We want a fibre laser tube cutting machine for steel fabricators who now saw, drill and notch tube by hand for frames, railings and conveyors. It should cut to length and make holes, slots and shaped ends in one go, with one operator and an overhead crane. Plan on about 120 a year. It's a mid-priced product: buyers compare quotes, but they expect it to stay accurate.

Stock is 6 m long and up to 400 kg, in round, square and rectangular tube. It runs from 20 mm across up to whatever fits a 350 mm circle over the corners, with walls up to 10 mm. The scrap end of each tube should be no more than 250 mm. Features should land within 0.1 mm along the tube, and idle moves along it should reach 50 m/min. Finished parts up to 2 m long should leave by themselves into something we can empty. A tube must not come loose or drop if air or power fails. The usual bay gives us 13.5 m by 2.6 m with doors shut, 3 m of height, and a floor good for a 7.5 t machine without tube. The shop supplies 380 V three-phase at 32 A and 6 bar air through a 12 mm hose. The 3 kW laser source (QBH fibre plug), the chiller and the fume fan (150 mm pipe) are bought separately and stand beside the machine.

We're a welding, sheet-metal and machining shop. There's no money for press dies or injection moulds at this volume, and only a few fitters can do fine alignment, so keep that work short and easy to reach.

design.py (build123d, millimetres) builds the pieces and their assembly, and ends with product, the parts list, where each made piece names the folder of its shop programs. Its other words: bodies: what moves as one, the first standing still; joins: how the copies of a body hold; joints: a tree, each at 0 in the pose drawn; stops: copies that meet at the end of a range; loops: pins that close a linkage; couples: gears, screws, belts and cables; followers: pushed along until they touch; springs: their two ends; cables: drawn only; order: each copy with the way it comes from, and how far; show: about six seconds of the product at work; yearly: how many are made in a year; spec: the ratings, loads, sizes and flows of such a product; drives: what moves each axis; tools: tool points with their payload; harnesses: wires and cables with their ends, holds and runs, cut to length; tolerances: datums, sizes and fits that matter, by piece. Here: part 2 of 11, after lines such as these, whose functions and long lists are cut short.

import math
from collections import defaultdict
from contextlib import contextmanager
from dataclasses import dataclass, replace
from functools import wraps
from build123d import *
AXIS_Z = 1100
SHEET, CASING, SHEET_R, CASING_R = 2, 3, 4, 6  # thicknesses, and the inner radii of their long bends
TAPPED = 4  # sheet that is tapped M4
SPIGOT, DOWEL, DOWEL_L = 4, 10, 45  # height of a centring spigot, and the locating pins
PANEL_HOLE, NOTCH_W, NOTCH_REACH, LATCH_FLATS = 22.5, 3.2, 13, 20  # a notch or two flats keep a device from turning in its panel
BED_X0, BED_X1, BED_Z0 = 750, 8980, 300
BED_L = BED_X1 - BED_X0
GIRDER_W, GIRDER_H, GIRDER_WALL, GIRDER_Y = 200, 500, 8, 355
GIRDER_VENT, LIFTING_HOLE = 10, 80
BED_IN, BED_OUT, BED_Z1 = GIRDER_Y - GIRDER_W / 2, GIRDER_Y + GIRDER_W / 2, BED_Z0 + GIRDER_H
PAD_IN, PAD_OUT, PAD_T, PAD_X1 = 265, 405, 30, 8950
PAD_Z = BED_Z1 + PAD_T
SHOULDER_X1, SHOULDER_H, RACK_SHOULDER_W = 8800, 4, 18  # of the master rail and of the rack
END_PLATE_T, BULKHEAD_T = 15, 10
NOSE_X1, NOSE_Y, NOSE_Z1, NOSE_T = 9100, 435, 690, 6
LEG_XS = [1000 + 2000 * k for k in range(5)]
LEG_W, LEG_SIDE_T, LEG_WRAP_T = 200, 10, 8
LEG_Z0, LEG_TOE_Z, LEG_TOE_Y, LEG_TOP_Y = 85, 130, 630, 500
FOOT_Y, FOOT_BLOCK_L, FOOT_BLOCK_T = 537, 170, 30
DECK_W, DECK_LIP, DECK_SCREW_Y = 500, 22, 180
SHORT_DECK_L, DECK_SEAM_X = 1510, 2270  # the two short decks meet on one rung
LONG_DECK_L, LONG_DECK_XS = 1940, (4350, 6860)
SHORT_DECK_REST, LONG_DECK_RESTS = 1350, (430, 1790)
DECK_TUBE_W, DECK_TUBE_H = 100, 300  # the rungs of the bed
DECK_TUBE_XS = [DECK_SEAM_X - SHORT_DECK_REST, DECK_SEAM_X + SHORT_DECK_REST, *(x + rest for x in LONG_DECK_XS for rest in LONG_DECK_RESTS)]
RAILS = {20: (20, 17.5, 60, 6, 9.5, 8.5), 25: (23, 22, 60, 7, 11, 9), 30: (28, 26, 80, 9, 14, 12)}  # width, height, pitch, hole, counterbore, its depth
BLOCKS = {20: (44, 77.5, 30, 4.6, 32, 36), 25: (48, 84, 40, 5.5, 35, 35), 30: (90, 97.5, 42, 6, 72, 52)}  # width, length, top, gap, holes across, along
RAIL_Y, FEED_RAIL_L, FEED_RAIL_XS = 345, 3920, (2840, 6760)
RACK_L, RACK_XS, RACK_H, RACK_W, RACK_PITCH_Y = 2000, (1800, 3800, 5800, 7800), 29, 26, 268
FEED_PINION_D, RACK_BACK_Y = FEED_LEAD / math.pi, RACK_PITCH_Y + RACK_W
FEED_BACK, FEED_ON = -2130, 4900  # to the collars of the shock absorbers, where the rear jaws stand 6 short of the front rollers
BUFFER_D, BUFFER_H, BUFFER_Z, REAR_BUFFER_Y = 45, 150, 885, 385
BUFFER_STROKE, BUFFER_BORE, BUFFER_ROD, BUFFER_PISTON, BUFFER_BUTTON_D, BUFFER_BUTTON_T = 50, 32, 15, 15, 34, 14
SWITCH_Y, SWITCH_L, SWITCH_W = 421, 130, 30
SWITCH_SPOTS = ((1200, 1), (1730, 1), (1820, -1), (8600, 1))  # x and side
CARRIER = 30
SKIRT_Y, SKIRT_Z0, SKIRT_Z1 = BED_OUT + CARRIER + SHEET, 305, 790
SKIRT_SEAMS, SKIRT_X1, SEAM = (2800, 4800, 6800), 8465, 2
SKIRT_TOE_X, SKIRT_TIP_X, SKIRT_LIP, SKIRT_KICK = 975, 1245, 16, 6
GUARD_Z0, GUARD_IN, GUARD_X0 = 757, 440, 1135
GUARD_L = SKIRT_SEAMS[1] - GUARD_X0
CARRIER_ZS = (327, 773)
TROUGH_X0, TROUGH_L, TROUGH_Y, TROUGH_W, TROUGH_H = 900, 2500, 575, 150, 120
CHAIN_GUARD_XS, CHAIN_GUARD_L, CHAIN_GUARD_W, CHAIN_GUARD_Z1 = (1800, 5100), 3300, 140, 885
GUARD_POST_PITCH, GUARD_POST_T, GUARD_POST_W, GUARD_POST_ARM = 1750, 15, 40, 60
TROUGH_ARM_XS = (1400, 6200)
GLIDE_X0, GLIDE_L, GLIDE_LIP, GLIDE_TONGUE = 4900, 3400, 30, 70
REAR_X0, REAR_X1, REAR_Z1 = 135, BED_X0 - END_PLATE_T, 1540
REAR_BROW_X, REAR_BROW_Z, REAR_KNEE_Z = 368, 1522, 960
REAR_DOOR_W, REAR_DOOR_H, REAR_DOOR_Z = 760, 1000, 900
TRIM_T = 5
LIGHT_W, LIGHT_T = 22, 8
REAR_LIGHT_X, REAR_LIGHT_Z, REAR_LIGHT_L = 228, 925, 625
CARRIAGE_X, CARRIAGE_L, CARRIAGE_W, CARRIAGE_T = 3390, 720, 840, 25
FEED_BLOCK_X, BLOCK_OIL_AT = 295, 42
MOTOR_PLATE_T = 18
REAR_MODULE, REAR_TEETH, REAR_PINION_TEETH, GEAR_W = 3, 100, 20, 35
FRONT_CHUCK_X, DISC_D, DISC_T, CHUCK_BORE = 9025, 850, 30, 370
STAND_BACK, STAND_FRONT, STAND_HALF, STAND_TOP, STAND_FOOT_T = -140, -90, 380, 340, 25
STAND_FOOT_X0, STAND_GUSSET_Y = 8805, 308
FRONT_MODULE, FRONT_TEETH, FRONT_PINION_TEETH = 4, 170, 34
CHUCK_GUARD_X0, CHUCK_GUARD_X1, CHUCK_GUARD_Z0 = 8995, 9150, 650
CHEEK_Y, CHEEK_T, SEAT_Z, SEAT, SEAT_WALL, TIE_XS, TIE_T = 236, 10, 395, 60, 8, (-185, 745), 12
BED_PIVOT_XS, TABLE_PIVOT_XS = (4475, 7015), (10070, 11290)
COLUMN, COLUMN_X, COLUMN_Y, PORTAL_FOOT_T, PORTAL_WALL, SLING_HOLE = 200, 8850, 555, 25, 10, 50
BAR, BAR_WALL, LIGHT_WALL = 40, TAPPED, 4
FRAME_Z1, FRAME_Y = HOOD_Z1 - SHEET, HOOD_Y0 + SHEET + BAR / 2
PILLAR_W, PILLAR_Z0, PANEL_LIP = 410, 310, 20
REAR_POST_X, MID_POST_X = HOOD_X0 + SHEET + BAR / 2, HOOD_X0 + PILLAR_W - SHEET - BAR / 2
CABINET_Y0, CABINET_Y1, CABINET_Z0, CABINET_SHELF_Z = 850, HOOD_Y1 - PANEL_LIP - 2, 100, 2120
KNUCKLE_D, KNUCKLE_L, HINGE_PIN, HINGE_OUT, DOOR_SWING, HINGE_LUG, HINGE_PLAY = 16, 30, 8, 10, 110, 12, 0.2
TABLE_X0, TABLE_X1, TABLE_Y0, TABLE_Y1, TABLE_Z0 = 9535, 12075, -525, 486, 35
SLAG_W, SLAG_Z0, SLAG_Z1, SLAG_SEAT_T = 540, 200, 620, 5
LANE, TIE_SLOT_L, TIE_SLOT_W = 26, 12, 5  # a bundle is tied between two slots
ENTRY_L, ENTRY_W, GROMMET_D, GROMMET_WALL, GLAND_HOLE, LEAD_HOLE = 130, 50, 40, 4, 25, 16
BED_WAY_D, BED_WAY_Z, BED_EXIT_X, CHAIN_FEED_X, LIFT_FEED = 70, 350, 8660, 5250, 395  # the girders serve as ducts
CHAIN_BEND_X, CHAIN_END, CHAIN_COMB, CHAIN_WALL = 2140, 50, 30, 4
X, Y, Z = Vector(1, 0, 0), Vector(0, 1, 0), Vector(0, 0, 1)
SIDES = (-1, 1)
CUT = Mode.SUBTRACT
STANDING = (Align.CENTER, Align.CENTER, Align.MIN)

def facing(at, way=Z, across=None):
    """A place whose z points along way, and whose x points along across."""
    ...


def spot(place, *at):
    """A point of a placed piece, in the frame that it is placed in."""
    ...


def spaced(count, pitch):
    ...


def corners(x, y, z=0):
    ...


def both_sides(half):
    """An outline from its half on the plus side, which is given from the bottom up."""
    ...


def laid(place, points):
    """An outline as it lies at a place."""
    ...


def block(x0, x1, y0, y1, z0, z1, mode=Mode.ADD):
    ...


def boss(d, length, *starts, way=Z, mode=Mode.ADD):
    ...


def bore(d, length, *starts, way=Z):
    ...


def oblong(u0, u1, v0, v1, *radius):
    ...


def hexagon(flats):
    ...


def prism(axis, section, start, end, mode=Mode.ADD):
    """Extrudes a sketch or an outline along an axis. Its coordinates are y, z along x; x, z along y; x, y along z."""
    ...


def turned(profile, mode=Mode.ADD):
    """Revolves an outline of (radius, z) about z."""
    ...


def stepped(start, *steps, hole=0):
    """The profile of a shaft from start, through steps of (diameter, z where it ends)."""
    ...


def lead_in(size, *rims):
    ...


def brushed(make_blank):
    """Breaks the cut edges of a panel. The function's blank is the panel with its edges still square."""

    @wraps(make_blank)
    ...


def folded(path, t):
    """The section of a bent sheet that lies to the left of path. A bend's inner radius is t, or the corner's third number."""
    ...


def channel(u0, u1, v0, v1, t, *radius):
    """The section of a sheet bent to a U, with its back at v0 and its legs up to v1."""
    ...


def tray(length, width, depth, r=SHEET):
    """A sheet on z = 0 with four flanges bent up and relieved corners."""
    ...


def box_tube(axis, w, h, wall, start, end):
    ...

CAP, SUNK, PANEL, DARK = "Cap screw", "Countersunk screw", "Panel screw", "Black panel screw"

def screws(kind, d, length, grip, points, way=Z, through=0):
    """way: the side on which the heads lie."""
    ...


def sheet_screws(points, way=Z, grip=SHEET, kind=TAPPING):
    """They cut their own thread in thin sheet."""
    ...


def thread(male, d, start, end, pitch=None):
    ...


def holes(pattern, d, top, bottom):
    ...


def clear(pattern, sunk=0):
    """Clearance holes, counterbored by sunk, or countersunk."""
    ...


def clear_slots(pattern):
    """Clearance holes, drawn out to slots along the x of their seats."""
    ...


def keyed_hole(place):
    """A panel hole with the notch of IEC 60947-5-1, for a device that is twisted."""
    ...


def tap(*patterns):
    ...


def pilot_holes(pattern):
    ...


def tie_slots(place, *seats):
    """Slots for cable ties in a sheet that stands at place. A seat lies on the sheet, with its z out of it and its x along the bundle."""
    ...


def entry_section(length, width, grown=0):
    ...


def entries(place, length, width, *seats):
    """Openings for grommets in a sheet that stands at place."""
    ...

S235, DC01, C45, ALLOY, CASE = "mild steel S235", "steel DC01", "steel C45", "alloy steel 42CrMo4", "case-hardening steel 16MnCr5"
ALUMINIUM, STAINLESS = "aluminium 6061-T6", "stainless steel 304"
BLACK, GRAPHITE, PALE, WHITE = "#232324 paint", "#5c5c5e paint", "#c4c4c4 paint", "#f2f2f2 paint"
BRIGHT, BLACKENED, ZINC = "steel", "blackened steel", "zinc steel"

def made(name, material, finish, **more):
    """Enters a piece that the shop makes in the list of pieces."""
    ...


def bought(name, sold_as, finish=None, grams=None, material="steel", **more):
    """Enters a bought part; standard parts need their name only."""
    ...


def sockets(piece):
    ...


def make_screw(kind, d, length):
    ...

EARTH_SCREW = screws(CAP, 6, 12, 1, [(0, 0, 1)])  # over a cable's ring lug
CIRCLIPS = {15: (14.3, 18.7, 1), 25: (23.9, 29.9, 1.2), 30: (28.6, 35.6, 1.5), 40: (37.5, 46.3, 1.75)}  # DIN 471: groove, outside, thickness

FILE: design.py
def make_headed_pin(d, grip, play=0.05):
    """A pin with its head under z = 0 and a circlip groove beyond the grip."""
    groove, _, t = CIRCLIPS[d]
    with BuildPart() as part:
        turned(stepped(-4, (d + 8, 0), (d - play, grip), (groove, grip + t + 0.1), (d - play, grip + 6)))
        lead_in(1, (d + 8, -4), (d, grip + 6))
    return part.part


def rail_screws(size, length, d, screw_length):
    _, height, pitch, _, _, sunk = RAILS[size]
    return screws(CAP, d, screw_length, height - sunk, [(x, 0, height - sunk) for x in spaced(round(length / pitch), pitch)])


def rail_section(size, play=0):
    half, height = RAILS[size][0] / 2 + play, RAILS[size][1]
    waist = 0.65 * RAILS[size][0] / 2 + play
    return both_sides([(half, 0), (half, 0.3 * height + play), (waist, 0.42 * height + play), (waist, 0.52 * height - play), (half, 0.7 * height - play), (half, height - 1.5 + play), (half - 1.5, height + play)])


def make_rail(size, length, pattern):
    _, _, _, hole, counterbore, sunk = RAILS[size]
    with BuildPart() as part:
        prism("x", rail_section(size), -length / 2, length / 2)
        holes(pattern, hole, 0, -pattern.grip)
        holes(pattern, counterbore, sunk, 0)
    return part.part


def block_screws(size, d, length, grip):
    _, _, top, _, across, along = BLOCKS[size]
    return screws(CAP, d, length, grip, corners(along / 2, across / 2, top + grip))


def make_runner_block(size, pattern, nipple=True):
    """Its origin lies on the foot of the rail. The narrower ends are the wiper caps."""
    width, length, top, gap, _, along = BLOCKS[size]
    cap = RAILS[size][0] * 0.95
    with BuildPart() as part:
        block(-along / 2 - 10, along / 2 + 10, -width / 2, width / 2, gap, top)
        block(-length / 2, length / 2, -cap, cap, gap, top - 1)
        prism("x", rail_section(size, 0.01), -length / 2, length / 2, CUT)
        if nipple:
            add(facing((length / 2, 0, top - 6), X) * make_grease_nipple())
        tap(pattern)
    return part.part


def make_levelling_foot(d, pad, pad_h, top, sole_z):
    """With its lock nut, which lies under sole_z."""
    with BuildPart() as part:
        turned([(0, 0), (pad / 2, 0), (pad / 2, 0.4 * pad_h), (0.42 * pad, 0.65 * pad_h), (d, pad_h), (d / 2, pad_h), (d / 2, top), (0, top)])
        prism("z", hexagon(1.5 * d), pad_h, pad_h + 0.75 * d)
        prism("z", hexagon(1.5 * d), sole_z - 0.9 * d, sole_z)
    return part.part


def make_stud_buffer(d, height, stud, stud_l):
    with BuildPart() as part:
        turned([(0, -stud_l), (stud / 2, -stud_l), (stud / 2, 0), (d / 2, 0), (d / 2, height, 2), (0, height)])
    return part.part


SHOCK_ABSORBER = f"hydraulic shock absorber {BUFFER_D} x {BUFFER_STROKE} stroke, 680 J, with return spring, stop collar and M16 stud"
BUFFER_STUD = screws(CAP, 16, 15, 0, [(0, 0, 0)])


@bought("Shock absorber", SHOCK_ABSORBER, BLACKENED, 1150, threads=[thread(True, BUFFER_STUD.d, (0, 0, 0), (0, 0, -BUFFER_STUD.length))])
def make_shock_absorber():
    """A pair stops carriage and tube from full speed, with the drive still pushing."""
    with BuildPart() as part:
        turned(stepped(-BUFFER_STUD.length, (BUFFER_STUD.d, 0), (BUFFER_D, BUFFER_H)))
        turned(stepped(BUFFER_STROKE, (BUFFER_BORE, 2 * BUFFER_STROKE + BUFFER_PISTON), (BUFFER_ROD + 0.06, BUFFER_H - BUFFER_BUTTON_T - 1), (BUFFER_BUTTON_D + 1, BUFFER_H)), CUT)
        for side in SIDES:
            block(-BUFFER_D, BUFFER_D, side * 20.5, side * BUFFER_D, 10, 30, CUT)  # spanner flats
    return part.part


@bought("Shock plunger", SHOCK_ABSORBER, BLACKENED, 250)
def make_shock_plunger():
    tip = BUFFER_H + BUFFER_STROKE
    with BuildPart() as part:
        turned(stepped(2 * BUFFER_STROKE, (BUFFER_BORE - 0.06, 2 * BUFFER_STROKE + BUFFER_PISTON), (BUFFER_ROD, tip - BUFFER_BUTTON_T), (BUFFER_BUTTON_D, tip)))
        lead_in(1, (BUFFER_BUTTON_D, tip))
    return part.part


def make_parallel_pin(d, length):
    with BuildPart() as part:
        boss(d + 0.015, length)  # m6
        chamfer(part.edges().filter_by(GeomType.CIRCLE), 1)
    return part.part


@bought("Dowel", f"ISO2338 {DOWEL}x{DOWEL_L}")
def make_dowel():
    return make_parallel_pin(DOWEL, DOWEL_L)


GREASE_WAY = 3


def nipple_seats(points, way=Z):
    return screws(CAP, 6, 5, 0, points, way)


@bought("Grease nipple", "grease nipple DIN 71412 A, M6", ZINC, 3, threads=[thread(True, 6, (0, 0, 0), (0, 0, -5))])
def make_grease_nipple():
    with BuildPart() as part:
        turned([(0, -5), (3, -5), (3, 3), (2.2, 4.5), (2.2, 6), (3.4, 7.5, 1), (2, 10), (0, 10)])
        prism("z", hexagon(7), 0, 3)
    return part.part


@bought("Angled nipple", "grease nipple DIN 71412 C, 90 degrees, M6 taper", ZINC, 10, threads=[thread(True, 6, (0, 0, 0), (0, 0, -5))])
def make_angled_nipple():
    """Its head points along x."""
    with BuildPart() as part:
        boss(6, 5, way=-Z)
        prism("z", oblong(-4.5, 4.5, -4.5, 4.5, 1), 0, 19)
        add(facing((2, 0, 14), X) * make_grease_nipple())
    return part.part


NOZZLE_SEAT, NOZZLE_REACH = screws(CAP, 8, 12, 0, [(0, 0, 0)], through=MOTOR_PLATE_T), MOTOR_PLATE_T + 2 + GEAR_W / 2
NOZZLE_THREAD = [thread(True, NOZZLE_SEAT.d, (0, 0, 0), (0, 0, -NOZZLE_SEAT.length))]


def gear_nozzle():
    """It reaches through a motor plate, and its side hole lies over the middle of the teeth"""
    turned(stepped(-NOZZLE_REACH - 4, (6, -NOZZLE_SEAT.length), (NOZZLE_SEAT.d, 0)))
    prism("z", hexagon(11), 0, 6)
    bore(GREASE_WAY, NOZZLE_REACH + 8, (0, 0, 6), way=-Z)
    bore(2, 4, (0, 0, -NOZZLE_REACH), way=X)


@bought("Oil nozzle", "gear oiling nozzle M8 x 42 with side outlet, for tube 4", "brass", 16, "brass", threads=NOZZLE_THREAD)
def make_oil_nozzle():
    with BuildPart() as part:
        gear_nozzle()
        sockets("Oil nozzle")
    return part.part


@bought("Grease nozzle", "gear greasing nozzle M8 x 42 with side outlet and grease nipple", "brass", 15, "brass", threads=NOZZLE_THREAD)
def make_grease_nozzle():
    with BuildPart() as part:
        gear_nozzle()
        add(Pos(0, 0, 6) * make_grease_nipple())
    return part.part


def light_screws(length):
    return screws(PANEL, 4, 6, SHEET, [(side * (length / 2 - 30), 0, -SHEET) for side in SIDES], -Z)


def make_light_bar(length):
    with BuildPart() as part:
        prism("z", oblong(-length / 2, length / 2, -LIGHT_W / 2, LIGHT_W / 2, 6), 0, LIGHT_T)
        tap(light_screws(length))
        sockets("Rear light")
    return part.part


def handle_screws(length, grip):
    return screws(PANEL, 6, 16, grip, [(side * (length / 2 - 20), 0, -grip) for side in SIDES], -Z)


def make_bar_handle(length, pattern):
    with BuildPart() as part:
        boss(16, length, (-length / 2, 0, 32), way=X)
        boss(12, 32, *[(seat.position.X, 0, 0) for seat in pattern.seats])
        tap(pattern)
    return part.part


BUTTON_THREAD = [thread(True, 22, (0, 0, 0), (0, 0, -16), 1)]


def make_button(head, height, piece=None, lug=False):
    """A device for a 22.5 hole in a panel whose face is z = 0. One that is twisted has a lug for the hole's notch."""
    with BuildPart() as part:
        turned(stepped(-40, (19, -16), (22, 0), (28, 3), (head, height)))
        fillet(part.edges().sort_by(Axis.Z)[-1], 1.5)
        if lug:
            block(0.1 - NOTCH_W / 2, NOTCH_W / 2 - 0.1, 0, NOTCH_REACH - 0.3, 0.2 - SHEET, 0)
        if piece:
            sockets(piece)
    return part.part


@bought("Ring nut", "thin panel nut M22 x 1", "nickel", 8, "brass", threads=[thread(False, 22, (0, 0, 0), (0, 0, 4), 1)])
def make_ring_nut():
    with BuildPart() as part:
        prism("z", hexagon(27), 0, 4)
        bore(22, 4)
    return part.part


def make_grommet(length, width, t=SHEET):
    """For an opening of this size in a sheet whose face is z = 0. The slit membrane that closes round the cables is not drawn"""
    with BuildPart() as part:
        extrude(entry_section(length, width, 4), amount=3)
        extrude(entry_section(length, width), amount=-t)
        extrude(Pos(0, 0, -t) * entry_section(length, width, 0.8), amount=-3)
        extrude(entry_section(length, width, -GROMMET_WALL), amount=t + 3, both=True, mode=CUT)
    return part.part


@bought("Oblong grommet", f"oblong membrane grommet {ENTRY_L} x {ENTRY_W} for sheet of {SHEET}", "black rubber", 16, "rubber")
def make_oblong_grommet():
    return make_grommet(ENTRY_L, ENTRY_W)


@bought("Round grommet", f"membrane grommet {GROMMET_D} for sheet of {SHEET}", "black rubber", 6, "rubber")
def make_round_grommet():
    return make_grommet(GROMMET_D, GROMMET_D)


@bought("Table grommet", f"membrane grommet {GROMMET_D} for sheet of {CASING}", "black rubber", 7, "rubber")
def make_table_grommet():
    return make_grommet(GROMMET_D, GROMMET_D, CASING)


@bought("Mains gland", "snap-in cable gland for a hole of 25, cables of 9 to 17", "grey plastic", 20, "PA6")
def make_mains_gland():
    with BuildPart() as part:
        turned([(9, -8), (GLAND_HOLE / 2 - 1, -8), (GLAND_HOLE / 2 + 0.6, -SHEET), (GLAND_HOLE / 2, -SHEET), (GLAND_HOLE / 2, 0), (15, 0), (15, 30, 6), (9, 30)])
        prism("z", hexagon(32), 0, 6)
        prism("z", hexagon(32), 12, 22)
        bore(13.4, 30)
        for turn in (0, 90):
            with Locations(Rot(0, 0, turn) * Pos(0, 0, -8)):
                Box(30, 2, 8, align=STANDING, mode=CUT)
    return part.part


@dataclass(frozen=True)
class Chain:
    """An energy chain. The origin of its place is the middle of the bend, and its runs lie along x.

    Each half is drawn rigid, from its end bracket to the middle of the bend, or to the top of it if the moving run glides
    """

    width: float
    height: float
    radius: float
    pitch: float
    links: tuple  # in the fixed run and in the moving run
    lanes: int
    screw: int = 4  # two hold each end bracket
    glides: bool = False
    place: Location = None

    @property
    def outside(self):
        return self.radius + self.height / 2

    def laid_on(self, floor):
        return replace(self, place=floor * Pos(0, 0, self.outside))

    def half(self, k):
        return self.place * Rot(180 * k, 0, 0)

    def end(self, k):
        """Where the bracket of a half begins, on its outer face."""
        return self.half(k) * Pos(self.links[k] * self.pitch, 0, -self.outside)

    def screws(self, k):
        return screws(CAP, self.screw, 2 * self.screw, CHAIN_WALL, [(CHAIN_END / 2, y, CHAIN_WALL) for y in spaced(2, self.width - 32)]).at(self.end(k))

    def ties(self, k):
        """They point toward the bend."""
        return [self.end(k) * facing((CHAIN_END + CHAIN_COMB / 2, y * (1 - 2 * k), self.height / 2 - 9), Z, -X) for y in spaced(self.lanes, LANE)]

    @property
    def between_ties(self):
        return round(sum(self.links) * self.pitch + 2 * CHAIN_END + CHAIN_COMB + math.pi * (self.radius + 4))


def make_chain(chain, k):
    half, inside, length, bent = chain.width / 2, chain.outside - chain.height, chain.links[k] * chain.pitch, round(math.pi * chain.radius / 2 / chain.pitch)
    links = [Rot(0, 90 * (n + 0.5) / bent, 0) for n in range(bent)] + [Pos((n + 0.5) * chain.pitch, 0, 0) for n in range(chain.links[k])]
    band = [(-chain.outside, 1), (-chain.outside, -chain.outside, chain.outside), (length + CHAIN_END, -chain.outside), (length + CHAIN_END, -inside, 12), (-inside, -inside, inside), (-inside, 1)]
    comb = -chain.radius - 9
    with BuildPart() as part:
        for side in SIDES:
            prism("y", band, side * (half - 2 * CHAIN_WALL), side * (half - 2))
        with Locations(*[link * Pos(0, side * (half - 2), -chain.radius) for link in links for side in SIDES]):
            Box(0.68 * chain.pitch, CHAIN_WALL, chain.height - 8)
        with Locations(*[link * Pos(0, 0, side * (chain.height / 2 - 6) - chain.radius) for link in links for side in SIDES]):
            Box(0.3 * chain.pitch, chain.width - 2 * CHAIN_WALL, 3)
        if chain.glides:
            mirror(split(part.part, Plane.YZ, Keep.BOTTOM, Mode.PRIVATE), Plane.XY)
        block(length, length + CHAIN_END, 2 - half, half - 2, -chain.outside, CHAIN_WALL - chain.outside)
        block(length + CHAIN_END - CHAIN_WALL, length + CHAIN_END + CHAIN_COMB, 2 - half, half - 2, comb - CHAIN_WALL, comb)
        block(-2 * chain.outside, length + CHAIN_END, -half, half, chain.glides * (1 - 2 * k) * inside - 0.1, 2 * chain.outside, CUT)
        clear(chain.screws(k).within(chain.half(k)))
        tie_slots(chain.half(k), *chain.ties(k))
    return part.part


# ---------------------------------------------------------------- bed

BED = Pos(BED_X0, 0, PAD_Z)
FEED_RAILS = [Pos(x, side * RAIL_Y, PAD_Z) for x in FEED_RAIL_XS for side in SIDES]
FEED_RAIL_SCREWS = rail_screws(30, FEED_RAIL_L, 8, 30)
RACKS = [Pos(x, RACK_PITCH_Y, PAD_Z) for x in RACK_XS]
RACK_SCREWS = screws(CAP, 8, 35, 20, [(x, 16, 20) for x in spaced(8, RACK_L / 8)])
STAND_FOOT_SCREWS = screws(CAP, 16, 45, STAND_FOOT_T, [(x, y, STAND_FOOT_T) for x in (20, 58) for y in (-51, 51)], through=PAD_T)
STAND_DOWEL = Pos(39, 51, STAND_FOOT_T)
STAND_FEET = [Pos(STAND_FOOT_X0, side * (PAD_IN + PAD_OUT) / 2, PAD_Z) for side in SIDES]
COLUMN_SCREWS = screws(CAP, 16, 45, PORTAL_FOOT_T, corners(100, 125, PORTAL_FOOT_T), through=PAD_T)
PROP_SCREWS = screws(CAP, 12, 45, PORTAL_FOOT_T, [(side * 100, -20, PORTAL_FOOT_T) for side in SIDES], through=PAD_T)
SWITCH_SCREWS = screws(CAP, 5, 30, 20, [(side * 52, 0, 20) for side in SIDES])
REAR_WALL_SCREWS = screws(CAP, 8, 12, SHEET, [(-SHEET, side * 200, z) for side in SIDES for z in (400, 740)], -X)
CHUCK_GUARD_SCREWS = [screws(DARK, 5, 8, SHEET, [(x - CHUCK_GUARD_X0, side * (NOSE_Y + SHEET), CHUCK_GUARD_Z0 + 20 - AXIS_Z) for x in (9020, 9070)], Y * side) for side in SIDES]
CHUCK_GUARD = Pos(CHUCK_GUARD_X0, 0, AXIS_Z)
NOSE = Pos(NOSE_X1, 0, BED_Z0)
REAR_BUFFERS = [facing((BED_X0, side * REAR_BUFFER_Y, BUFFER_Z), X) for side in SIDES]
HOOD_STAY, HOOD_STAY_T, HOOD_STAY_H = Pos(REAR_POST_X, FRAME_Y + BAR / 2, 550), 25, 340
STAY_SCREWS = screws(CAP, 10, 20, BAR_WALL, [(0, -BAR_WALL, z) for z in spaced(2, HOOD_STAY_H - BAR)], -Y)
CABINET_STAY, CABINET_STAY_SCREW = Pos(COLUMN_X, CABINET_Y0, 740), screws(CAP, 10, 20, SHEET, [(0, SHEET, 0)], Y)
TROUGH_SCREW = screws(PANEL, 6, 12, TAPPED, [(0, 0, TAPPED)])
SLAG_SEAT = Pos((NOSE_X1 + TABLE_X0) / 2, 0, SLAG_Z0)
SLAG_SEAT_L = TABLE_X0 - NOSE_X1
SLAG_SEAT_SCREWS = screws(SUNK, 6, 12, SLAG_SEAT_T, [(SLAG_SEAT_T - SLAG_SEAT_L / 2, y, 55) for y in (-200, 200)], X)
LEG_SHAPE = [(LEG_TOE_Y, LEG_Z0), (LEG_TOE_Y, LEG_TOE_Z, 12), (LEG_TOP_Y, BED_Z0, 12)]
GIRDER_Z, SEAT_TUBE_XS = BED_Z0 + GIRDER_H / 2, [x - tie for x in BED_PIVOT_XS for tie in TIE_XS]
DRAIN_XS = [x + 970 for x in LEG_XS[:-1]]
FRONT_LEG_SIDE = Pos(NOSE_X1 - LEG_SIDE_T / 2, 0, 0)
FEED_CHAIN = Chain(130, 64, 150, 67, (38, 17), 4, screw=6, glides=True).laid_on(Pos(CHAIN_BEND_X, TROUGH_Y, BED_Z0 + TAPPED))
TROUGH_TIES = [[Pos(x, y, TAPPED) for y in spaced(FEED_CHAIN.lanes, LANE)[:-1]] for x in (400, 800, 1850, 2340)]
TROUGH_ENTRY = Pos(1620, 1.5 * LANE - 5, TAPPED)
SWITCH_HOLES = [Vector(x - SWITCH_L / 2 - 70, side * SWITCH_Y, BED_Z1) for x, side in SWITCH_SPOTS]
COLUMN_POST = Pos(COLUMN_X, COLUMN_Y, BED_Z0)
BED_EARTH = COLUMN_POST * facing((60, COLUMN / 2, 70), Y, -Z)


@made("Girder", S235, BLACK)
def make_girder():
    with BuildPart() as part:
        box_tube("x", GIRDER_W, GIRDER_H, GIRDER_WALL, 0, BED_L)
        bore(LIFTING_HOLE, GIRDER_W, *[(x, -GIRDER_W / 2, 0) for x in (1800, 6800)], way=Y)  # for lifting bars
        for xs, z in (([DECK_SEAM_X, *DECK_TUBE_XS], BED_Z1 - DECK_TUBE_H / 2), (SEAT_TUBE_XS, SEAT_Z - SEAT / 2)):  # vents of the cross tubes for annealing
            bore(GIRDER_VENT, GIRDER_W, *[(x - BED_X0, -GIRDER_W / 2, z - GIRDER_Z) for x in xs], way=Y)
        bore(GIRDER_VENT, GIRDER_WALL, *[(x - BED_X0, 0, -GIRDER_H / 2) for x in DRAIN_XS])
        bore(BED_WAY_D, GIRDER_WALL, *[(x - BED_X0, 0, -GIRDER_H / 2) for x in (CHAIN_FEED_X, *(pivot - LIFT_FEED for pivot in BED_PIVOT_XS))])
        bore(BED_WAY_D, GIRDER_WALL, (BED_EXIT_X - BED_X0, GIRDER_W / 2, BED_WAY_Z + 20 - GIRDER_Z), way=-Y)
        bore(LEAD_HOLE, GIRDER_WALL, *[(at.X - BED_X0, at.Y - math.copysign(GIRDER_Y, at.Y), GIRDER_H / 2) for at in SWITCH_HOLES], way=-Z)
    return part.part


def make_rail_pad(side):
    """Rail bed 30. The far pad also seats the rack; the shoulders of both are milled in one set-up."""
    place = BED * Pos(0, side * RAIL_Y, 0)

    def here(pattern):
        return pattern.where(lambda p: p.Y * side > 0).within(place)

    with BuildPart() as part:
        block(0, PAD_X1 - BED_X0, side * (PAD_IN - RAIL_Y), side * (PAD_OUT - RAIL_Y), -PAD_T, 0)
        tap(here(FEED_RAIL_SCREWS.at(*FEED_RAILS)), here(STAND_FOOT_SCREWS.at(*STAND_FEET)))
        bore(DOWEL, STAND_FOOT_T + PAD_T, spot(place.inverse() * STAND_FEET[side > 0] * STAND_DOWEL), way=-Z)
        if side > 0:
            tap(here(RACK_SCREWS.at(*RACKS)))
            block(0, SHOULDER_X1 - BED_X0, RAILS[30][0] / 2, PAD_OUT - RAIL_Y, 0, SHOULDER_H)
            block(0, SHOULDER_X1 - BED_X0, RACK_BACK_Y - RAIL_Y, RACK_BACK_Y + RACK_SHOULDER_W - RAIL_Y, 0, SHOULDER_H)
    return part.part


@made("Near rail pad", S235, BLACK)
def make_near_rail_pad():
    return make_rail_pad(-1)


@made("Far rail pad", S235, BLACK)
def make_far_rail_pad():
    return make_rail_pad(1)


def deck_screws(*rests):
    return screws(PANEL, 5, 8, SHEET, [(x, side * DECK_SCREW_Y, SHEET) for x in rests for side in SIDES])


DECK_SEAM_SCREW = screws(PANEL, 5, 8, SHEET, [(DECK_TUBE_W / 5, 0, SHEET)])
SHORT_DECK_SCREWS, LONG_DECK_SCREWS = deck_screws(SHORT_DECK_REST) + DECK_SEAM_SCREW, deck_screws(*LONG_DECK_RESTS)


def make_rung(pattern):
    with BuildPart() as part:
        box_tube("y", DECK_TUBE_W, DECK_TUBE_H, GIRDER_WALL, -BED_IN, BED_IN)
        tap(pattern.at(Pos(0, 0, DECK_TUBE_H / 2)))
    return part.part


@made("Deck tube", S235, BLACK)
def make_deck_tube():
    return make_rung(deck_screws(0))


@made("Seam tube", S235, BLACK)
def make_seam_tube():
    return make_rung(DECK_SEAM_SCREW.at(*HALVES))


TIE_SCREWS = screws(CAP, 8, 20, TIE_T, [(0, side * 170, TIE_T) for side in SIDES])


def make_seat_tube(y0, y1):
    with BuildPart() as part:
        box_tube("y", SEAT, SEAT, SEAT_WALL, y0, y1)
        tap(TIE_SCREWS.at(Pos(0, 0, SEAT / 2)))
    return part.part


@made("Bed seat tube", S235, BLACK)
def make_bed_seat_tube():
    return make_seat_tube(-BED_IN, BED_IN)


@made("Leg side", S235, BLACK)
def make_leg_side(*patterns):
    with BuildPart() as part:
        prism("x", both_sides([(y, z, *(r + LEG_WRAP_T for r in radius)) for y, z, *radius in LEG_SHAPE]), -LEG_SIDE_T / 2, LEG_SIDE_T / 2)
        tap(*patterns)
    return part.part


@made("Front leg side", S235, BLACK)
def make_front_leg_side():
    return make_leg_side(SLAG_SEAT_SCREWS.at(SLAG_SEAT).within(FRONT_LEG_SIDE))


@made("Leg wrapper", S235, BLACK)
def make_leg_wrapper():
    with BuildPart() as part:
        prism("x", folded(both_sides(LEG_SHAPE), LEG_WRAP_T), LEG_SIDE_T - LEG_W / 2, LEG_W / 2 - LEG_SIDE_T)
    return part.part


@made("Foot block", S235, BLACK, threads=[thread(False, 24, (0, 0, 0), (0, 0, FOOT_BLOCK_T))])
def make_foot_block():
    with BuildPart() as part:
        Box(LEG_W - 2 * LEG_SIDE_T, FOOT_BLOCK_L, FOOT_BLOCK_T, align=STANDING)
        bore(24, FOOT_BLOCK_T)
    return part.part


@bought("Bed foot", "levelling foot M24 x 130 with lock nut, two-tier cast pad 190", BLACKENED, 9000, threads=[thread(True, 24, (0, 0, LEG_Z0), (0, 0, 170))])
def make_bed_foot():
    with BuildPart() as part:
        turned([(0, 0), (82, 0), (82, 16, 5), (52, 20, 4), (52, 36, 4), (95, 40, 3), (95, 52, 5), (36, 55), (34, 62), (12, 62), (12, 170), (0, 170)])
        prism("z", hexagon(36), LEG_Z0 - 20, LEG_Z0)
    return part.part


@made("Bed end plate", S235, BLACK)
def make_bed_end_plate():
    with BuildPart() as part:
        prism("x", both_sides([(BED_OUT, BED_Z0), (BED_OUT, BED_Z1), (REAR_BUFFER_Y + 40, BUFFER_Z + 35, 10), (REAR_BUFFER_Y - 40, BUFFER_Z + 35, 10), (BED_IN - 20, PAD_Z, 10)]), 0, END_PLATE_T)
        tap(REAR_WALL_SCREWS, BUFFER_STUD.at(*REAR_BUFFERS).within(REAR))
        bore(BED_WAY_D, END_PLATE_T, *[(0, side * GIRDER_Y, BED_WAY_Z) for side in SIDES], way=X)
    return part.part


@made("Bulkhead", S235, BLACK)
def make_bulkhead():
    with BuildPart() as part:
        block(0, BULKHEAD_T, -BED_OUT, BED_OUT, 0, GIRDER_H)
        bore(FRONT_MODULE * FRONT_TEETH + 30, BULKHEAD_T, (0, 0, AXIS_Z - BED_Z0), way=X)
    return part.part


@made("Bed nose", S235, BLACK)
def make_bed_nose():
    back = BED_X1 + BULKHEAD_T - NOSE_X1
    with BuildPart() as part:
        prism("z", folded([(back, -NOSE_Y), (0, -NOSE_Y, 8), (0, NOSE_Y, 8), (back, NOSE_Y)], NOSE_T), 0, NOSE_Z1 - BED_Z0)
        bore(DISC_D + 16, NOSE_T, (-NOSE_T, 0, AXIS_Z - BED_Z0), way=X)
        tap(*(pattern.at(CHUCK_GUARD).within(NOSE) for pattern in CHUCK_GUARD_SCREWS))
    return part.part


FRONT_STOP_X = CARRIAGE_X + CARRIAGE_L / 2 + FEED_ON + BUFFER_H


@made("Front buffer post", S235, BLACK)
def make_front_buffer_post():
    length = FRONT_CHUCK_X + STAND_BACK - FRONT_STOP_X
    with BuildPart() as part:
        boss(BUFFER_D, length)
        tap(BUFFER_STUD.at(Pos(0, 0, length)))
    return part.part


@made("Column post", S235, BLACK)
def make_column_post():
    with BuildPart() as part:
        box_tube("z", COLUMN, COLUMN, GIRDER_WALL, 0, GIRDER_H)
        tap(EARTH_SCREW.at(BED_EARTH).within(COLUMN_POST))
    return part.part


@made("Column pad", S235, BLACK)
def make_column_pad():
    with BuildPart() as part:
        prism("z", oblong(-130, 130, -148, 148, 10), -PAD_T, 0)
        tap(COLUMN_SCREWS)
    return part.part


@made("Prop pad", S235, BLACK)
def make_prop_pad():
    with BuildPart() as part:
        prism("z", oblong(-125, 125, -65, 65, 10), -PAD_T, 0)
        tap(PROP_SCREWS)
    return part.part


@made("Switch seat", S235, BLACK)
def make_switch_seat():
    with BuildPart() as part:
        block(-SWITCH_L / 2, SWITCH_L / 2, -SWITCH_W / 2, SWITCH_W / 2, -PAD_T, 0)
        tap(SWITCH_SCREWS)
    return part.part


@bought("Feed switch", "inductive block switch 24 V PNP, 8 mm range", "black plastic", 160, "PBT-GF30")
def make_feed_switch():
    with BuildPart() as part:
        prism("y", both_sides([(SWITCH_L / 2, 0), (SWITCH_L / 2, 20), (42, 20), (38, 40)]), -SWITCH_W / 2, SWITCH_W / 2)
        sockets("Feed switch")
        clear(SWITCH_SCREWS)
    return part.part


@made("Hood stay", S235, BLACK)
def make_hood_stay():
    with BuildPart() as part:
        block(-HOOD_STAY_T / 2, HOOD_STAY_T / 2, 0, -BED_OUT - HOOD_STAY.position.Y, -HOOD_STAY_H / 2, HOOD_STAY_H / 2)
        tap(STAY_SCREWS)
    return part.part


@made("Cabinet stay", S235, BLACK)
def make_cabinet_stay():
    with BuildPart() as part:
        block(-BAR / 2, BAR / 2, COLUMN_Y + COLUMN / 2 - CABINET_Y0, 0, -BAR / 2, BAR / 2)
        tap(CABINET_STAY_SCREW)
    return part.part


@made("Trough arm", S235, BLACK)
def make_trough_arm():
    with BuildPart() as part:
        block(-30, 30, GIRDER_Y - TROUGH_Y, TROUGH_W / 2, -12, 0)
        tap(TROUGH_SCREW)
    return part.part


TROUGHS = [Pos(TROUGH_X0 + k * TROUGH_L, TROUGH_Y, BED_Z0) for k in range(3)]
TROUGH_ARMS = [Pos(x, TROUGH_Y, BED_Z0) for x in TROUGH_ARM_XS]
GUARD_POST_OUT, GUARD_POST_H = TROUGH_W / 2 + GUARD_POST_W, CHAIN_GUARD_Z1 - BED_Z0 - 25
GUARD_POSTS = [Pos(x + CHAIN_GUARD_L / 2 + at, TROUGH_Y, BED_Z0) for x in CHAIN_GUARD_XS for at in spaced(2, GUARD_POST_PITCH)]
CHAIN_GUARDS = [Pos(x, TROUGH_Y + GUARD_POST_OUT + SHEET, BED_Z0) for x in CHAIN_GUARD_XS]
CHAIN_GUARD_SCREWS = screws(PANEL, 6, 16, SHEET, [(0, GUARD_POST_OUT + SHEET, z) for z in (60, GUARD_POST_H - 20)], Y)
GLIDE_SHELF = Pos(GLIDE_X0, TROUGH_Y - TROUGH_W / 2 + TAPPED, BED_Z0)
GLIDE_SCREWS = screws(PANEL, 4, 6, SHEET, [(GLIDE_L / 2 + x, SHEET, TROUGH_H - 15) for x in spaced(3, 1500)], Y)


@made("Guard post", S235, BLACK)
def make_guard_post():
    """Its arm is welded under the girder and carries the trough; its upright holds the chain guard at top and bottom"""
    root, inner = GIRDER_Y - TROUGH_Y, TROUGH_W / 2 + 1
    with BuildPart() as part:
        prism("x", [(root, -GUARD_POST_ARM, 10), (GUARD_POST_OUT, -GUARD_POST_ARM, 30), (GUARD_POST_OUT, GUARD_POST_H, 5), (inner, GUARD_POST_H, 5), (inner, 0, 8), (root, 0)], -GUARD_POST_T / 2, GUARD_POST_T / 2)
        tap(TROUGH_SCREW, CHAIN_GUARD_SCREWS)
    return part.part


@made("Chain guard", DC01, BLACK)
@brushed
def make_chain_guard():
    top = CHAIN_GUARD_Z1 - BED_Z0
    with BuildPart() as part:
        prism("x", folded([(20, 10), (0, 10, SHEET_R), (0, top, SHEET_R), (-CHAIN_GUARD_W, top, SHEET_R), (-CHAIN_GUARD_W, top - 20)], SHEET), 0, CHAIN_GUARD_L - SEAM)
        clear(CHAIN_GUARD_SCREWS.at(*GUARD_POSTS).within(CHAIN_GUARDS[0]))
    return part.part

@made("Chain trough", DC01, BLACK)
@brushed
def make_chain_trough():
    with BuildPart() as part:
        prism("x", channel(-TROUGH_W / 2, TROUGH_W / 2, 0, TROUGH_H, TAPPED, CASING_R), 0, TROUGH_L - SEAM)
        for place in TROUGHS:
            clear(TROUGH_SCREW.at(*TROUGH_ARMS, *GUARD_POSTS).within(place))
            tap(GLIDE_SCREWS.at(GLIDE_SHELF).within(place))
        tap(FEED_CHAIN.screws(0).within(TROUGHS[1]))
        tie_slots(Location(), *[seat for row in TROUGH_TIES for seat in row])
        entries(Location(), ENTRY_L, GROMMET_D, TROUGH_ENTRY)
    return part.part


@made("Glide shelf", STAINLESS, "stainless steel")
@brushed
def make_glide_shelf():
    """Beyond the chain's fixed end it carries the upper run, which its tongue leads on"""
    top, width = TAPPED + 2 * FEED_CHAIN.radius - 0.5, TROUGH_W - 2 * TAPPED + SHEET
    with BuildPart() as part:
        prism("x", folded([(SHEET, TAPPED + 2 * CASING_R), (SHEET, top - SHEET, SHEET_R), (width, top - SHEET, SHEET_R), (width, top + GLIDE_LIP)], SHEET), 0, GLIDE_L)
        prism("y", folded([(-GLIDE_TONGUE, top - 25), (-15, top - SHEET, SHEET_R), (0, top - SHEET)], SHEET), 10, width - 10)
        clear_slots(GLIDE_SCREWS)
    return part.part


FEED_CHAIN_NAME = "energy chain 130 x 64, radius 150, 62 links, with end brackets and tie combs"


@bought("Feed chain", FEED_CHAIN_NAME, "black plastic", 6200, "PA6-GF30")
def make_feed_chain():
    return make_chain(FEED_CHAIN, 0)


@bought("Feed chain upper run", FEED_CHAIN_NAME, "black plastic", 3200, "PA6-GF30")
def make_feed_chain_upper_run():
    return make_chain(FEED_CHAIN, 1)


@bought("Feed rail", "profile rail guide 30 with flange blocks", BRIGHT, 17900)
def make_feed_rail():
    return make_rail(30, FEED_RAIL_L, FEED_RAIL_SCREWS)


FEED_BLOCK_SCREWS = block_screws(30, 10, 25, 14)


@bought("Feed block", "profile rail guide 30 with flange blocks", BRIGHT, 1090, threads=FEED_BLOCK_SCREWS.threads)
def make_feed_block():
    with BuildPart() as part:
        add(make_runner_block(30, FEED_BLOCK_SCREWS, nipple=False))
        oil_ports = [(side * BLOCK_OIL_AT, 0, BLOCKS[30][2]) for side in SIDES]  # each cap takes oil from above through an O-ring
        boss(8, 1, *oil_ports, way=-Z)
        bore(GREASE_WAY + 1, 5, *oil_ports, way=-Z)
    return part.part


RACK_SET = "helical rack and pinion set, module 3, ground: racks 2000 long, pinion of 20 teeth"


@bought("Feed rack", RACK_SET, BLACKENED, 11600)
def make_feed_rack():
    with BuildPart() as part:
        block(-RACK_L / 2, RACK_L / 2, 0, RACK_W, 0, RACK_H)  # drawn to its pitch line
        clear(RACK_SCREWS, RACK_H)
    return part.part


def make_deck(length, pattern):
    with BuildPart() as part:
        prism("x", channel(-DECK_W / 2, DECK_W / 2, 0, DECK_LIP, SHEET), SEAM / 2, length - SEAM / 2)
        clear(pattern)
    return part.part


@made("Short deck", STAINLESS, "stainless steel")
@brushed
def make_short_deck():
    return make_deck(SHORT_DECK_L, SHORT_DECK_SCREWS)


@made("Long deck", STAINLESS, "stainless steel")
@brushed
def make_long_deck():
    return make_deck(LONG_DECK_L, LONG_DECK_SCREWS)


# ---------------------------------------------------------------- skirts
# Panels are centred on their thickness

SKIRT_LOW_XS = (1160, 2400, 3200, 4400, 5200, 6400, 7200, 8440)
SKIRT_HIGH_XS = (1300, 2500, 3100, 4500, 5100, 6500, 7100, 8300)


def skirt_screws(side):
    """The low row holds the panels; the high row holds the rail guard and the panels under it."""
    low = screws(PANEL, 4, 8, SHEET, [(x, side * SKIRT_Y, CARRIER_ZS[0]) for x in SKIRT_LOW_XS], Y * side)
    high = screws(DARK, 4, 8, 2 * SHEET, [(x, side * (SKIRT_Y + SHEET), CARRIER_ZS[1]) for x in SKIRT_HIGH_XS], Y * side)
    return low, high


def flank(x, side):
    return Pos(x, side * (SKIRT_Y - SHEET / 2), 0)


def carrier_place(side, z):
    return Pos(SKIRT_SEAMS[1], side * (BED_OUT + CARRIER / 2), z) * Rot(0, 0, 90 + 90 * side)


def guard_place(k, side):
    return Pos(SKIRT_SEAMS[1] + k * GUARD_L / 2, side * SKIRT_Y, PAD_Z) * Rot(0, 0, 90 + 90 * side)


def make_carrier(row):
    with BuildPart() as part:
        box_tube("x", CARRIER, CARRIER, BAR_WALL, -GUARD_L, GUARD_L)
        tap(skirt_screws(-1)[row].within(carrier_place(-1, CARRIER_ZS[row])))
    return part.part


@made("Low carrier", S235, BLACK)
def make_low_carrier():
    return make_carrier(0)


@made("High carrier", S235, BLACK)
def make_high_carrier():
    return make_carrier(1)


def make_skirt(x0, x1, lean=0):
    """Its lower edge is bent out to a narrow lip."""
    end, knee = x1 - x0 - SEAM / 2, SKIRT_LIP + 2 * SHEET_R
    toe = SEAM / 2 + lean * knee / (SKIRT_Z1 - SKIRT_Z0)
    with BuildPart() as part:
        prism("x", folded([(SHEET / 2 - SKIRT_KICK, SKIRT_Z0), (SHEET / 2, SKIRT_Z0 + SKIRT_LIP, SHEET_R), (SHEET / 2, SKIRT_Z1)], SHEET), toe, end)
        if lean:
            prism("y", [(toe, SKIRT_Z0 + knee), (SEAM / 2 + lean, SKIRT_Z1), (toe, SKIRT_Z1)], -SHEET, SHEET, CUT)
        for pattern in skirt_screws(-1):
            clear(pattern.within(flank(x0, -1)))
    return part.part


def other_hand(shape):
    with BuildPart() as part:
        mirror(shape, Plane.XZ)
    return part.part


@made("Rear skirt", DC01, PALE)
@brushed
def make_rear_skirt():
    return make_skirt(SKIRT_TOE_X, SKIRT_SEAMS[0], SKIRT_TIP_X - SKIRT_TOE_X)


@made("Middle skirt", DC01, PALE)
@brushed
def make_middle_skirt():
    return make_skirt(*SKIRT_SEAMS[:2])


@made("Front skirt", DC01, PALE)
@brushed
def make_front_skirt():
    return make_skirt(SKIRT_SEAMS[2], SKIRT_X1)


@made("Far rear skirt", DC01, PALE)
@brushed
def make_far_rear_skirt():
    return other_hand(make_rear_skirt.blank())


@made("Far front skirt", DC01, PALE)
@brushed
def make_far_front_skirt():
    return other_hand(make_front_skirt.blank())


def make_rail_guard(k):
    with BuildPart() as part:
        prism("x", folded([(SKIRT_Y - GUARD_IN, 0), (-SHEET, 0), (-SHEET, GUARD_Z0 - PAD_Z)], SHEET), SEAM / 2 - GUARD_L / 2, GUARD_L / 2 - SEAM / 2)
        clear_slots(skirt_screws(-1)[1].within(guard_place(k, -1)))
    return part.part


@made("Left rail guard", DC01, BLACK)
@brushed
def make_left_rail_guard():
    return make_rail_guard(-1)


@made("Right rail guard", DC01, BLACK)
@brushed
def make_right_rail_guard():
    return make_rail_guard(1)


# ---------------------------------------------------------------- hinges and latches
# A hinge's z is its pin, the door lies toward its +x, and the faces that it is welded to lie at y = HINGE_OUT.


def make_fixed_knuckle(depth):
    """Its foot stands on the face at y = depth, and its lug ends the door's swing."""
    r, back = KNUCKLE_D / 2, -22
    near, far = laid(Rot(0, 0, -DOOR_SWING), [(4, -r), (16, -r)])
    neck = [(-9, r, 8.5)] * (depth > HINGE_OUT)
    with BuildPart() as part:
        prism("z", [(back, depth), (back, -9), far, (r, -r, r - 0.5), (r, r, r - 0.5), *neck, (-9, depth)], -KNUCKLE_L, 0)
        prism("z", [(back, 4), (back, -9), far, near], 0, HINGE_LUG)
        bore(HINGE_PIN, KNUCKLE_L, way=-Z)
    return part.part


@made("Frame knuckle", S235, PALE)
def make_frame_knuckle():
    return make_fixed_knuckle(HINGE_OUT)


@made("Deep knuckle", S235, BLACK)
def make_deep_knuckle():
    return make_fixed_knuckle(HINGE_OUT + PANEL_LIP + 2)


@made("Left deep knuckle", S235, BLACK)
def make_left_deep_knuckle():
    with BuildPart() as part:
        mirror(make_deep_knuckle(), Plane.YZ)
    return part.part


@made("Door knuckle", S235, BLACK)
def make_door_knuckle():
    r = KNUCKLE_D / 2
    with BuildPart() as part:
        prism("z", [(22, HINGE_OUT), (4, HINGE_OUT), (-r, r - 1, r - 0.5), (-r, -r, r - 0.5), (16, -r, 3), (22, 2, 3)], 0, KNUCKLE_L)
        bore(HINGE_PIN + HINGE_PLAY, KNUCKLE_L)
    return part.part


@made("Hinge pin", C45, ZINC)
def make_hinge_pin():
    with BuildPart() as part:
        turned(stepped(6 - KNUCKLE_L, (HINGE_PIN + 0.03, KNUCKLE_L + 0.3), (13, KNUCKLE_L + 3)))
        chamfer(part.edges().sort_by(Axis.Z)[0], 0.8)
    return part.part


LATCH = "quarter-turn latch with key-locked wing knob and cam 45 long, for a double-D hole 22.5 x 20.1"
LATCH_REACH, LATCH_CAM_T = PANEL_LIP + 2 + SHEET, 4
LATCH_SCREW = screws(PANEL, 5, 10, 0.3, [(0, 0, -LATCH_REACH - LATCH_CAM_T)], -Z)


@bought("Latch body", LATCH, "black plastic", 35, "zinc", threads=BUTTON_THREAD)
def make_latch_body():
    with BuildPart() as part:
        turned(stepped(-16, (22, 0), (28, 4), hole=12.1))
        for side in SIDES:
            block(side * LATCH_FLATS / 2, side * PANEL_HOLE, -PANEL_HOLE, PANEL_HOLE, -16, 0, CUT)
    return part.part


@bought("Latch knob", LATCH, "black plastic", 45, "zinc", threads=LATCH_SCREW.threads)
def make_latch_knob():
    with BuildPart() as part:
        turned(stepped(-LATCH_REACH, (18, -16), (12, 4), (22, 8)))
        prism("z", oblong(-4, 4, -20, 20, 3), 8, 22)
        boss(18, 15, (0, 0, 8))
        block(-0.8, 0.8, -4, 4, 9, 23, CUT)  # keyway of the lock
        block(-4, 4, -4, 4, LATCH_SCREW.grip - LATCH_REACH - LATCH_CAM_T, -LATCH_REACH)
        tap(LATCH_SCREW)
    return part.part


@bought("Latch cam", LATCH, ZINC, 32, threads=[thread(True, LATCH_SCREW.d, (0, 0, -LATCH_CAM_T), (0, 0, LATCH_SCREW.length - LATCH_CAM_T))])
def make_latch_cam():
    """Its captive screw is drawn in one with it"""
    with BuildPart() as part:
        prism("z", oblong(-10, 45, -10, 10, 6), -LATCH_CAM_T, 0)
        for side in SIDES:
            prism("x", [(side * 4, 0), (side * 10, 0), (side * 10, -2)], 15, 45, CUT)  # ramps that draw the door in
        block(-4.05, 4.05, -4.05, 4.05, -LATCH_CAM_T, 0, CUT)
        add(facing((0, 0, -LATCH_CAM_T), -Z) * make_screw(LATCH_SCREW.kind, LATCH_SCREW.d, LATCH_SCREW.length))
    return part.part


def make_door(width, height, latch):
    """A shallow tray with its outer face on z = 0 and its flanges toward +z."""
    with BuildPart() as part:
        tray(width, height, PANEL_LIP + 2, SHEET_R)
        with BuildSketch(), Locations(latch):
            Circle(PANEL_HOLE / 2)
            Rectangle(LATCH_FLATS + 0.1, 2 * PANEL_HOLE, mode=Mode.INTERSECT)
        extrude(amount=SHEET, mode=CUT)
    return part.part


# ---------------------------------------------------------------- rear housing

REAR = Pos(REAR_X1, 0, 0)
REAR_HALF, REAR_BACK, REAR_BROW = SKIRT_Y - SHEET, REAR_X0 - REAR_X1, REAR_BROW_X - REAR_X1
REAR_SLOPE = Vector(REAR_BROW, 0, REAR_BROW_Z - REAR_KNEE_Z)
REAR_BUTTON = facing(Vector(0, -275, REAR_KNEE_Z) + REAR_SLOPE * 0.8, Y.cross(REAR_SLOPE).normalized(), Y)
REAR_LEDGE_Z = REAR_Z1 - SHEET
REAR_STOP = facing((REAR_X0, -435, 1300), -X)
REAR_LEDGE = REAR_BROW * (REAR_LEDGE_Z - REAR_KNEE_Z) / REAR_SLOPE.Z
REAR_LID_SCREWS = sheet_screws([(x, side * 400, REAR_Z1) for x in (REAR_BACK + 22, round(REAR_LEDGE) - 22) for side in SIDES])
REAR_DOOR = facing((REAR_X0 - PANEL_LIP - 2, 0, REAR_DOOR_Z), X, Y)
REAR_LATCH_AT = (50 - REAR_DOOR_W / 2, 0, 0)
TRIM = Pos(REAR_X0, -SKIRT_Y - TRIM_T / 2, 0)
TRIM_SCREWS = screws(PANEL, 4, 6, SHEET, [(x, -REAR_HALF, z) for x, z in ((400, 1350), (650, 900), (365, 450))], Y)
REAR_LIGHT = facing((REAR_LIGHT_X, -SKIRT_Y, REAR_LIGHT_Z), -Y, Z)

# Service units on the inside of the front wall
SERVICE_SCREWS = screws(CAP, 4, 10, 5, [(side * 85, 0, 5) for side in SIDES])
SERVICE_PLATE = facing((REAR_X1 - SHEET - 30, 0, 570), -X, -Y)
SERVICES = [Pos(x, -20, 0) for x in spaced(3, 230)]
SERVICE_TIES = [SERVICE_PLATE * facing((x, 100, 0), Z, -X) for x in (340, 110, -120, -390)]
FLOOR_TIES = [Pos(REAR_X1 - 170, GIRDER_Y + y, SKIRT_Z0 + SHEET) for y in spaced(5, LANE)]
AIR_ENTRY = REAR * facing((-72, 440, SKIRT_Z0), -Z)
AIR_BOOSTER = AIR_ENTRY * Pos(0, 78, 0)  # its outlet lies under the entry
BOOSTER_SCREWS = screws(PANEL, 6, 12, SHEET, corners(40, 103, -SHEET), -Z)


def lid_seat():
    """The walls run up into the lid, clear of its bends."""
    relief = [(REAR_BACK, REAR_BROW_Z), (REAR_BROW + 4 * REAR_SLOPE.Z / REAR_SLOPE.X, REAR_BROW_Z), (REAR_BROW, REAR_BROW_Z + 4), (REAR_BROW, REAR_Z1), (REAR_BACK, REAR_Z1)]
    for side in SIDES:
        prism("y", relief, side * (REAR_HALF - 3), side * REAR_HALF, CUT)
    pilot_holes(REAR_LID_SCREWS)


@made("Rear housing front", DC01, BLACK)
@brushed
def make_rear_housing_front():
    with BuildPart() as part:
        prism("y", folded([(0, SKIRT_Z0 + SHEET), (0, REAR_KNEE_Z), (REAR_LEDGE, REAR_LEDGE_Z), (REAR_LEDGE - 40, REAR_LEDGE_Z)], SHEET), -REAR_HALF, REAR_HALF)
        clear(REAR_WALL_SCREWS)
        lid_seat()
        bore(BED_WAY_D + 6, SHEET, *[(0, side * GIRDER_Y, BED_WAY_Z) for side in SIDES], way=-X)
        with Locations(REAR_BUTTON):
            Cylinder(PANEL_HOLE / 2, 4 * SHEET, mode=CUT)
    return part.part


@made("Rear housing back", DC01, BLACK)
@brushed
def make_rear_housing_back():
    half, rise = REAR_DOOR_W / 2 - 20, REAR_DOOR_H / 2 - 20
    with BuildPart() as part:
        prism("y", folded([(REAR_BACK + 40, REAR_LEDGE_Z), (REAR_BACK, REAR_LEDGE_Z), (REAR_BACK, SKIRT_Z0), (0, SKIRT_Z0)], SHEET), -REAR_HALF, REAR_HALF)
        prism("x", oblong(-half, half, REAR_DOOR_Z - rise, REAR_DOOR_Z + rise, 10), REAR_BACK, REAR_BACK + SHEET, CUT)
        entries(REAR, GROMMET_D, GROMMET_D, AIR_ENTRY)
        clear(BOOSTER_SCREWS.at(AIR_BOOSTER).within(REAR))
        keyed_hole(REAR.inverse() * REAR_STOP)
        tie_slots(REAR, *FLOOR_TIES)
        lid_seat()
    return part.part


@made("Rear housing far side", DC01, BLACK)
@brushed
def make_rear_housing_far_side():
    edge = [(REAR_X0, SKIRT_Z0), (SKIRT_TOE_X - SEAM / 2, SKIRT_Z0), (SKIRT_TIP_X - SEAM / 2, SKIRT_Z1), (GUARD_X0, SKIRT_Z1), (GUARD_X0, PAD_Z), (REAR_X1, PAD_Z), (REAR_X1, REAR_KNEE_Z), (REAR_BROW_X, REAR_BROW_Z), (REAR_X0, REAR_BROW_Z)]
    with BuildPart() as part:
        prism("y", [(x - REAR_X0, z) for x, z in edge], -SHEET / 2, SHEET / 2)
    return part.part


@made("Rear housing side", DC01, BLACK)
@brushed
def make_rear_housing_side():
    with BuildPart() as part:
        add(make_rear_housing_far_side.blank())
        clear(TRIM_SCREWS.within(flank(REAR_X0, -1)))
        clear(light_screws(REAR_LIGHT_L).at(REAR_LIGHT).within(flank(REAR_X0, -1)))
        bore(LEAD_HOLE, SHEET, (REAR_LIGHT_X - REAR_X0, -SHEET / 2, REAR_LIGHT_Z), way=Y)
    return part.part
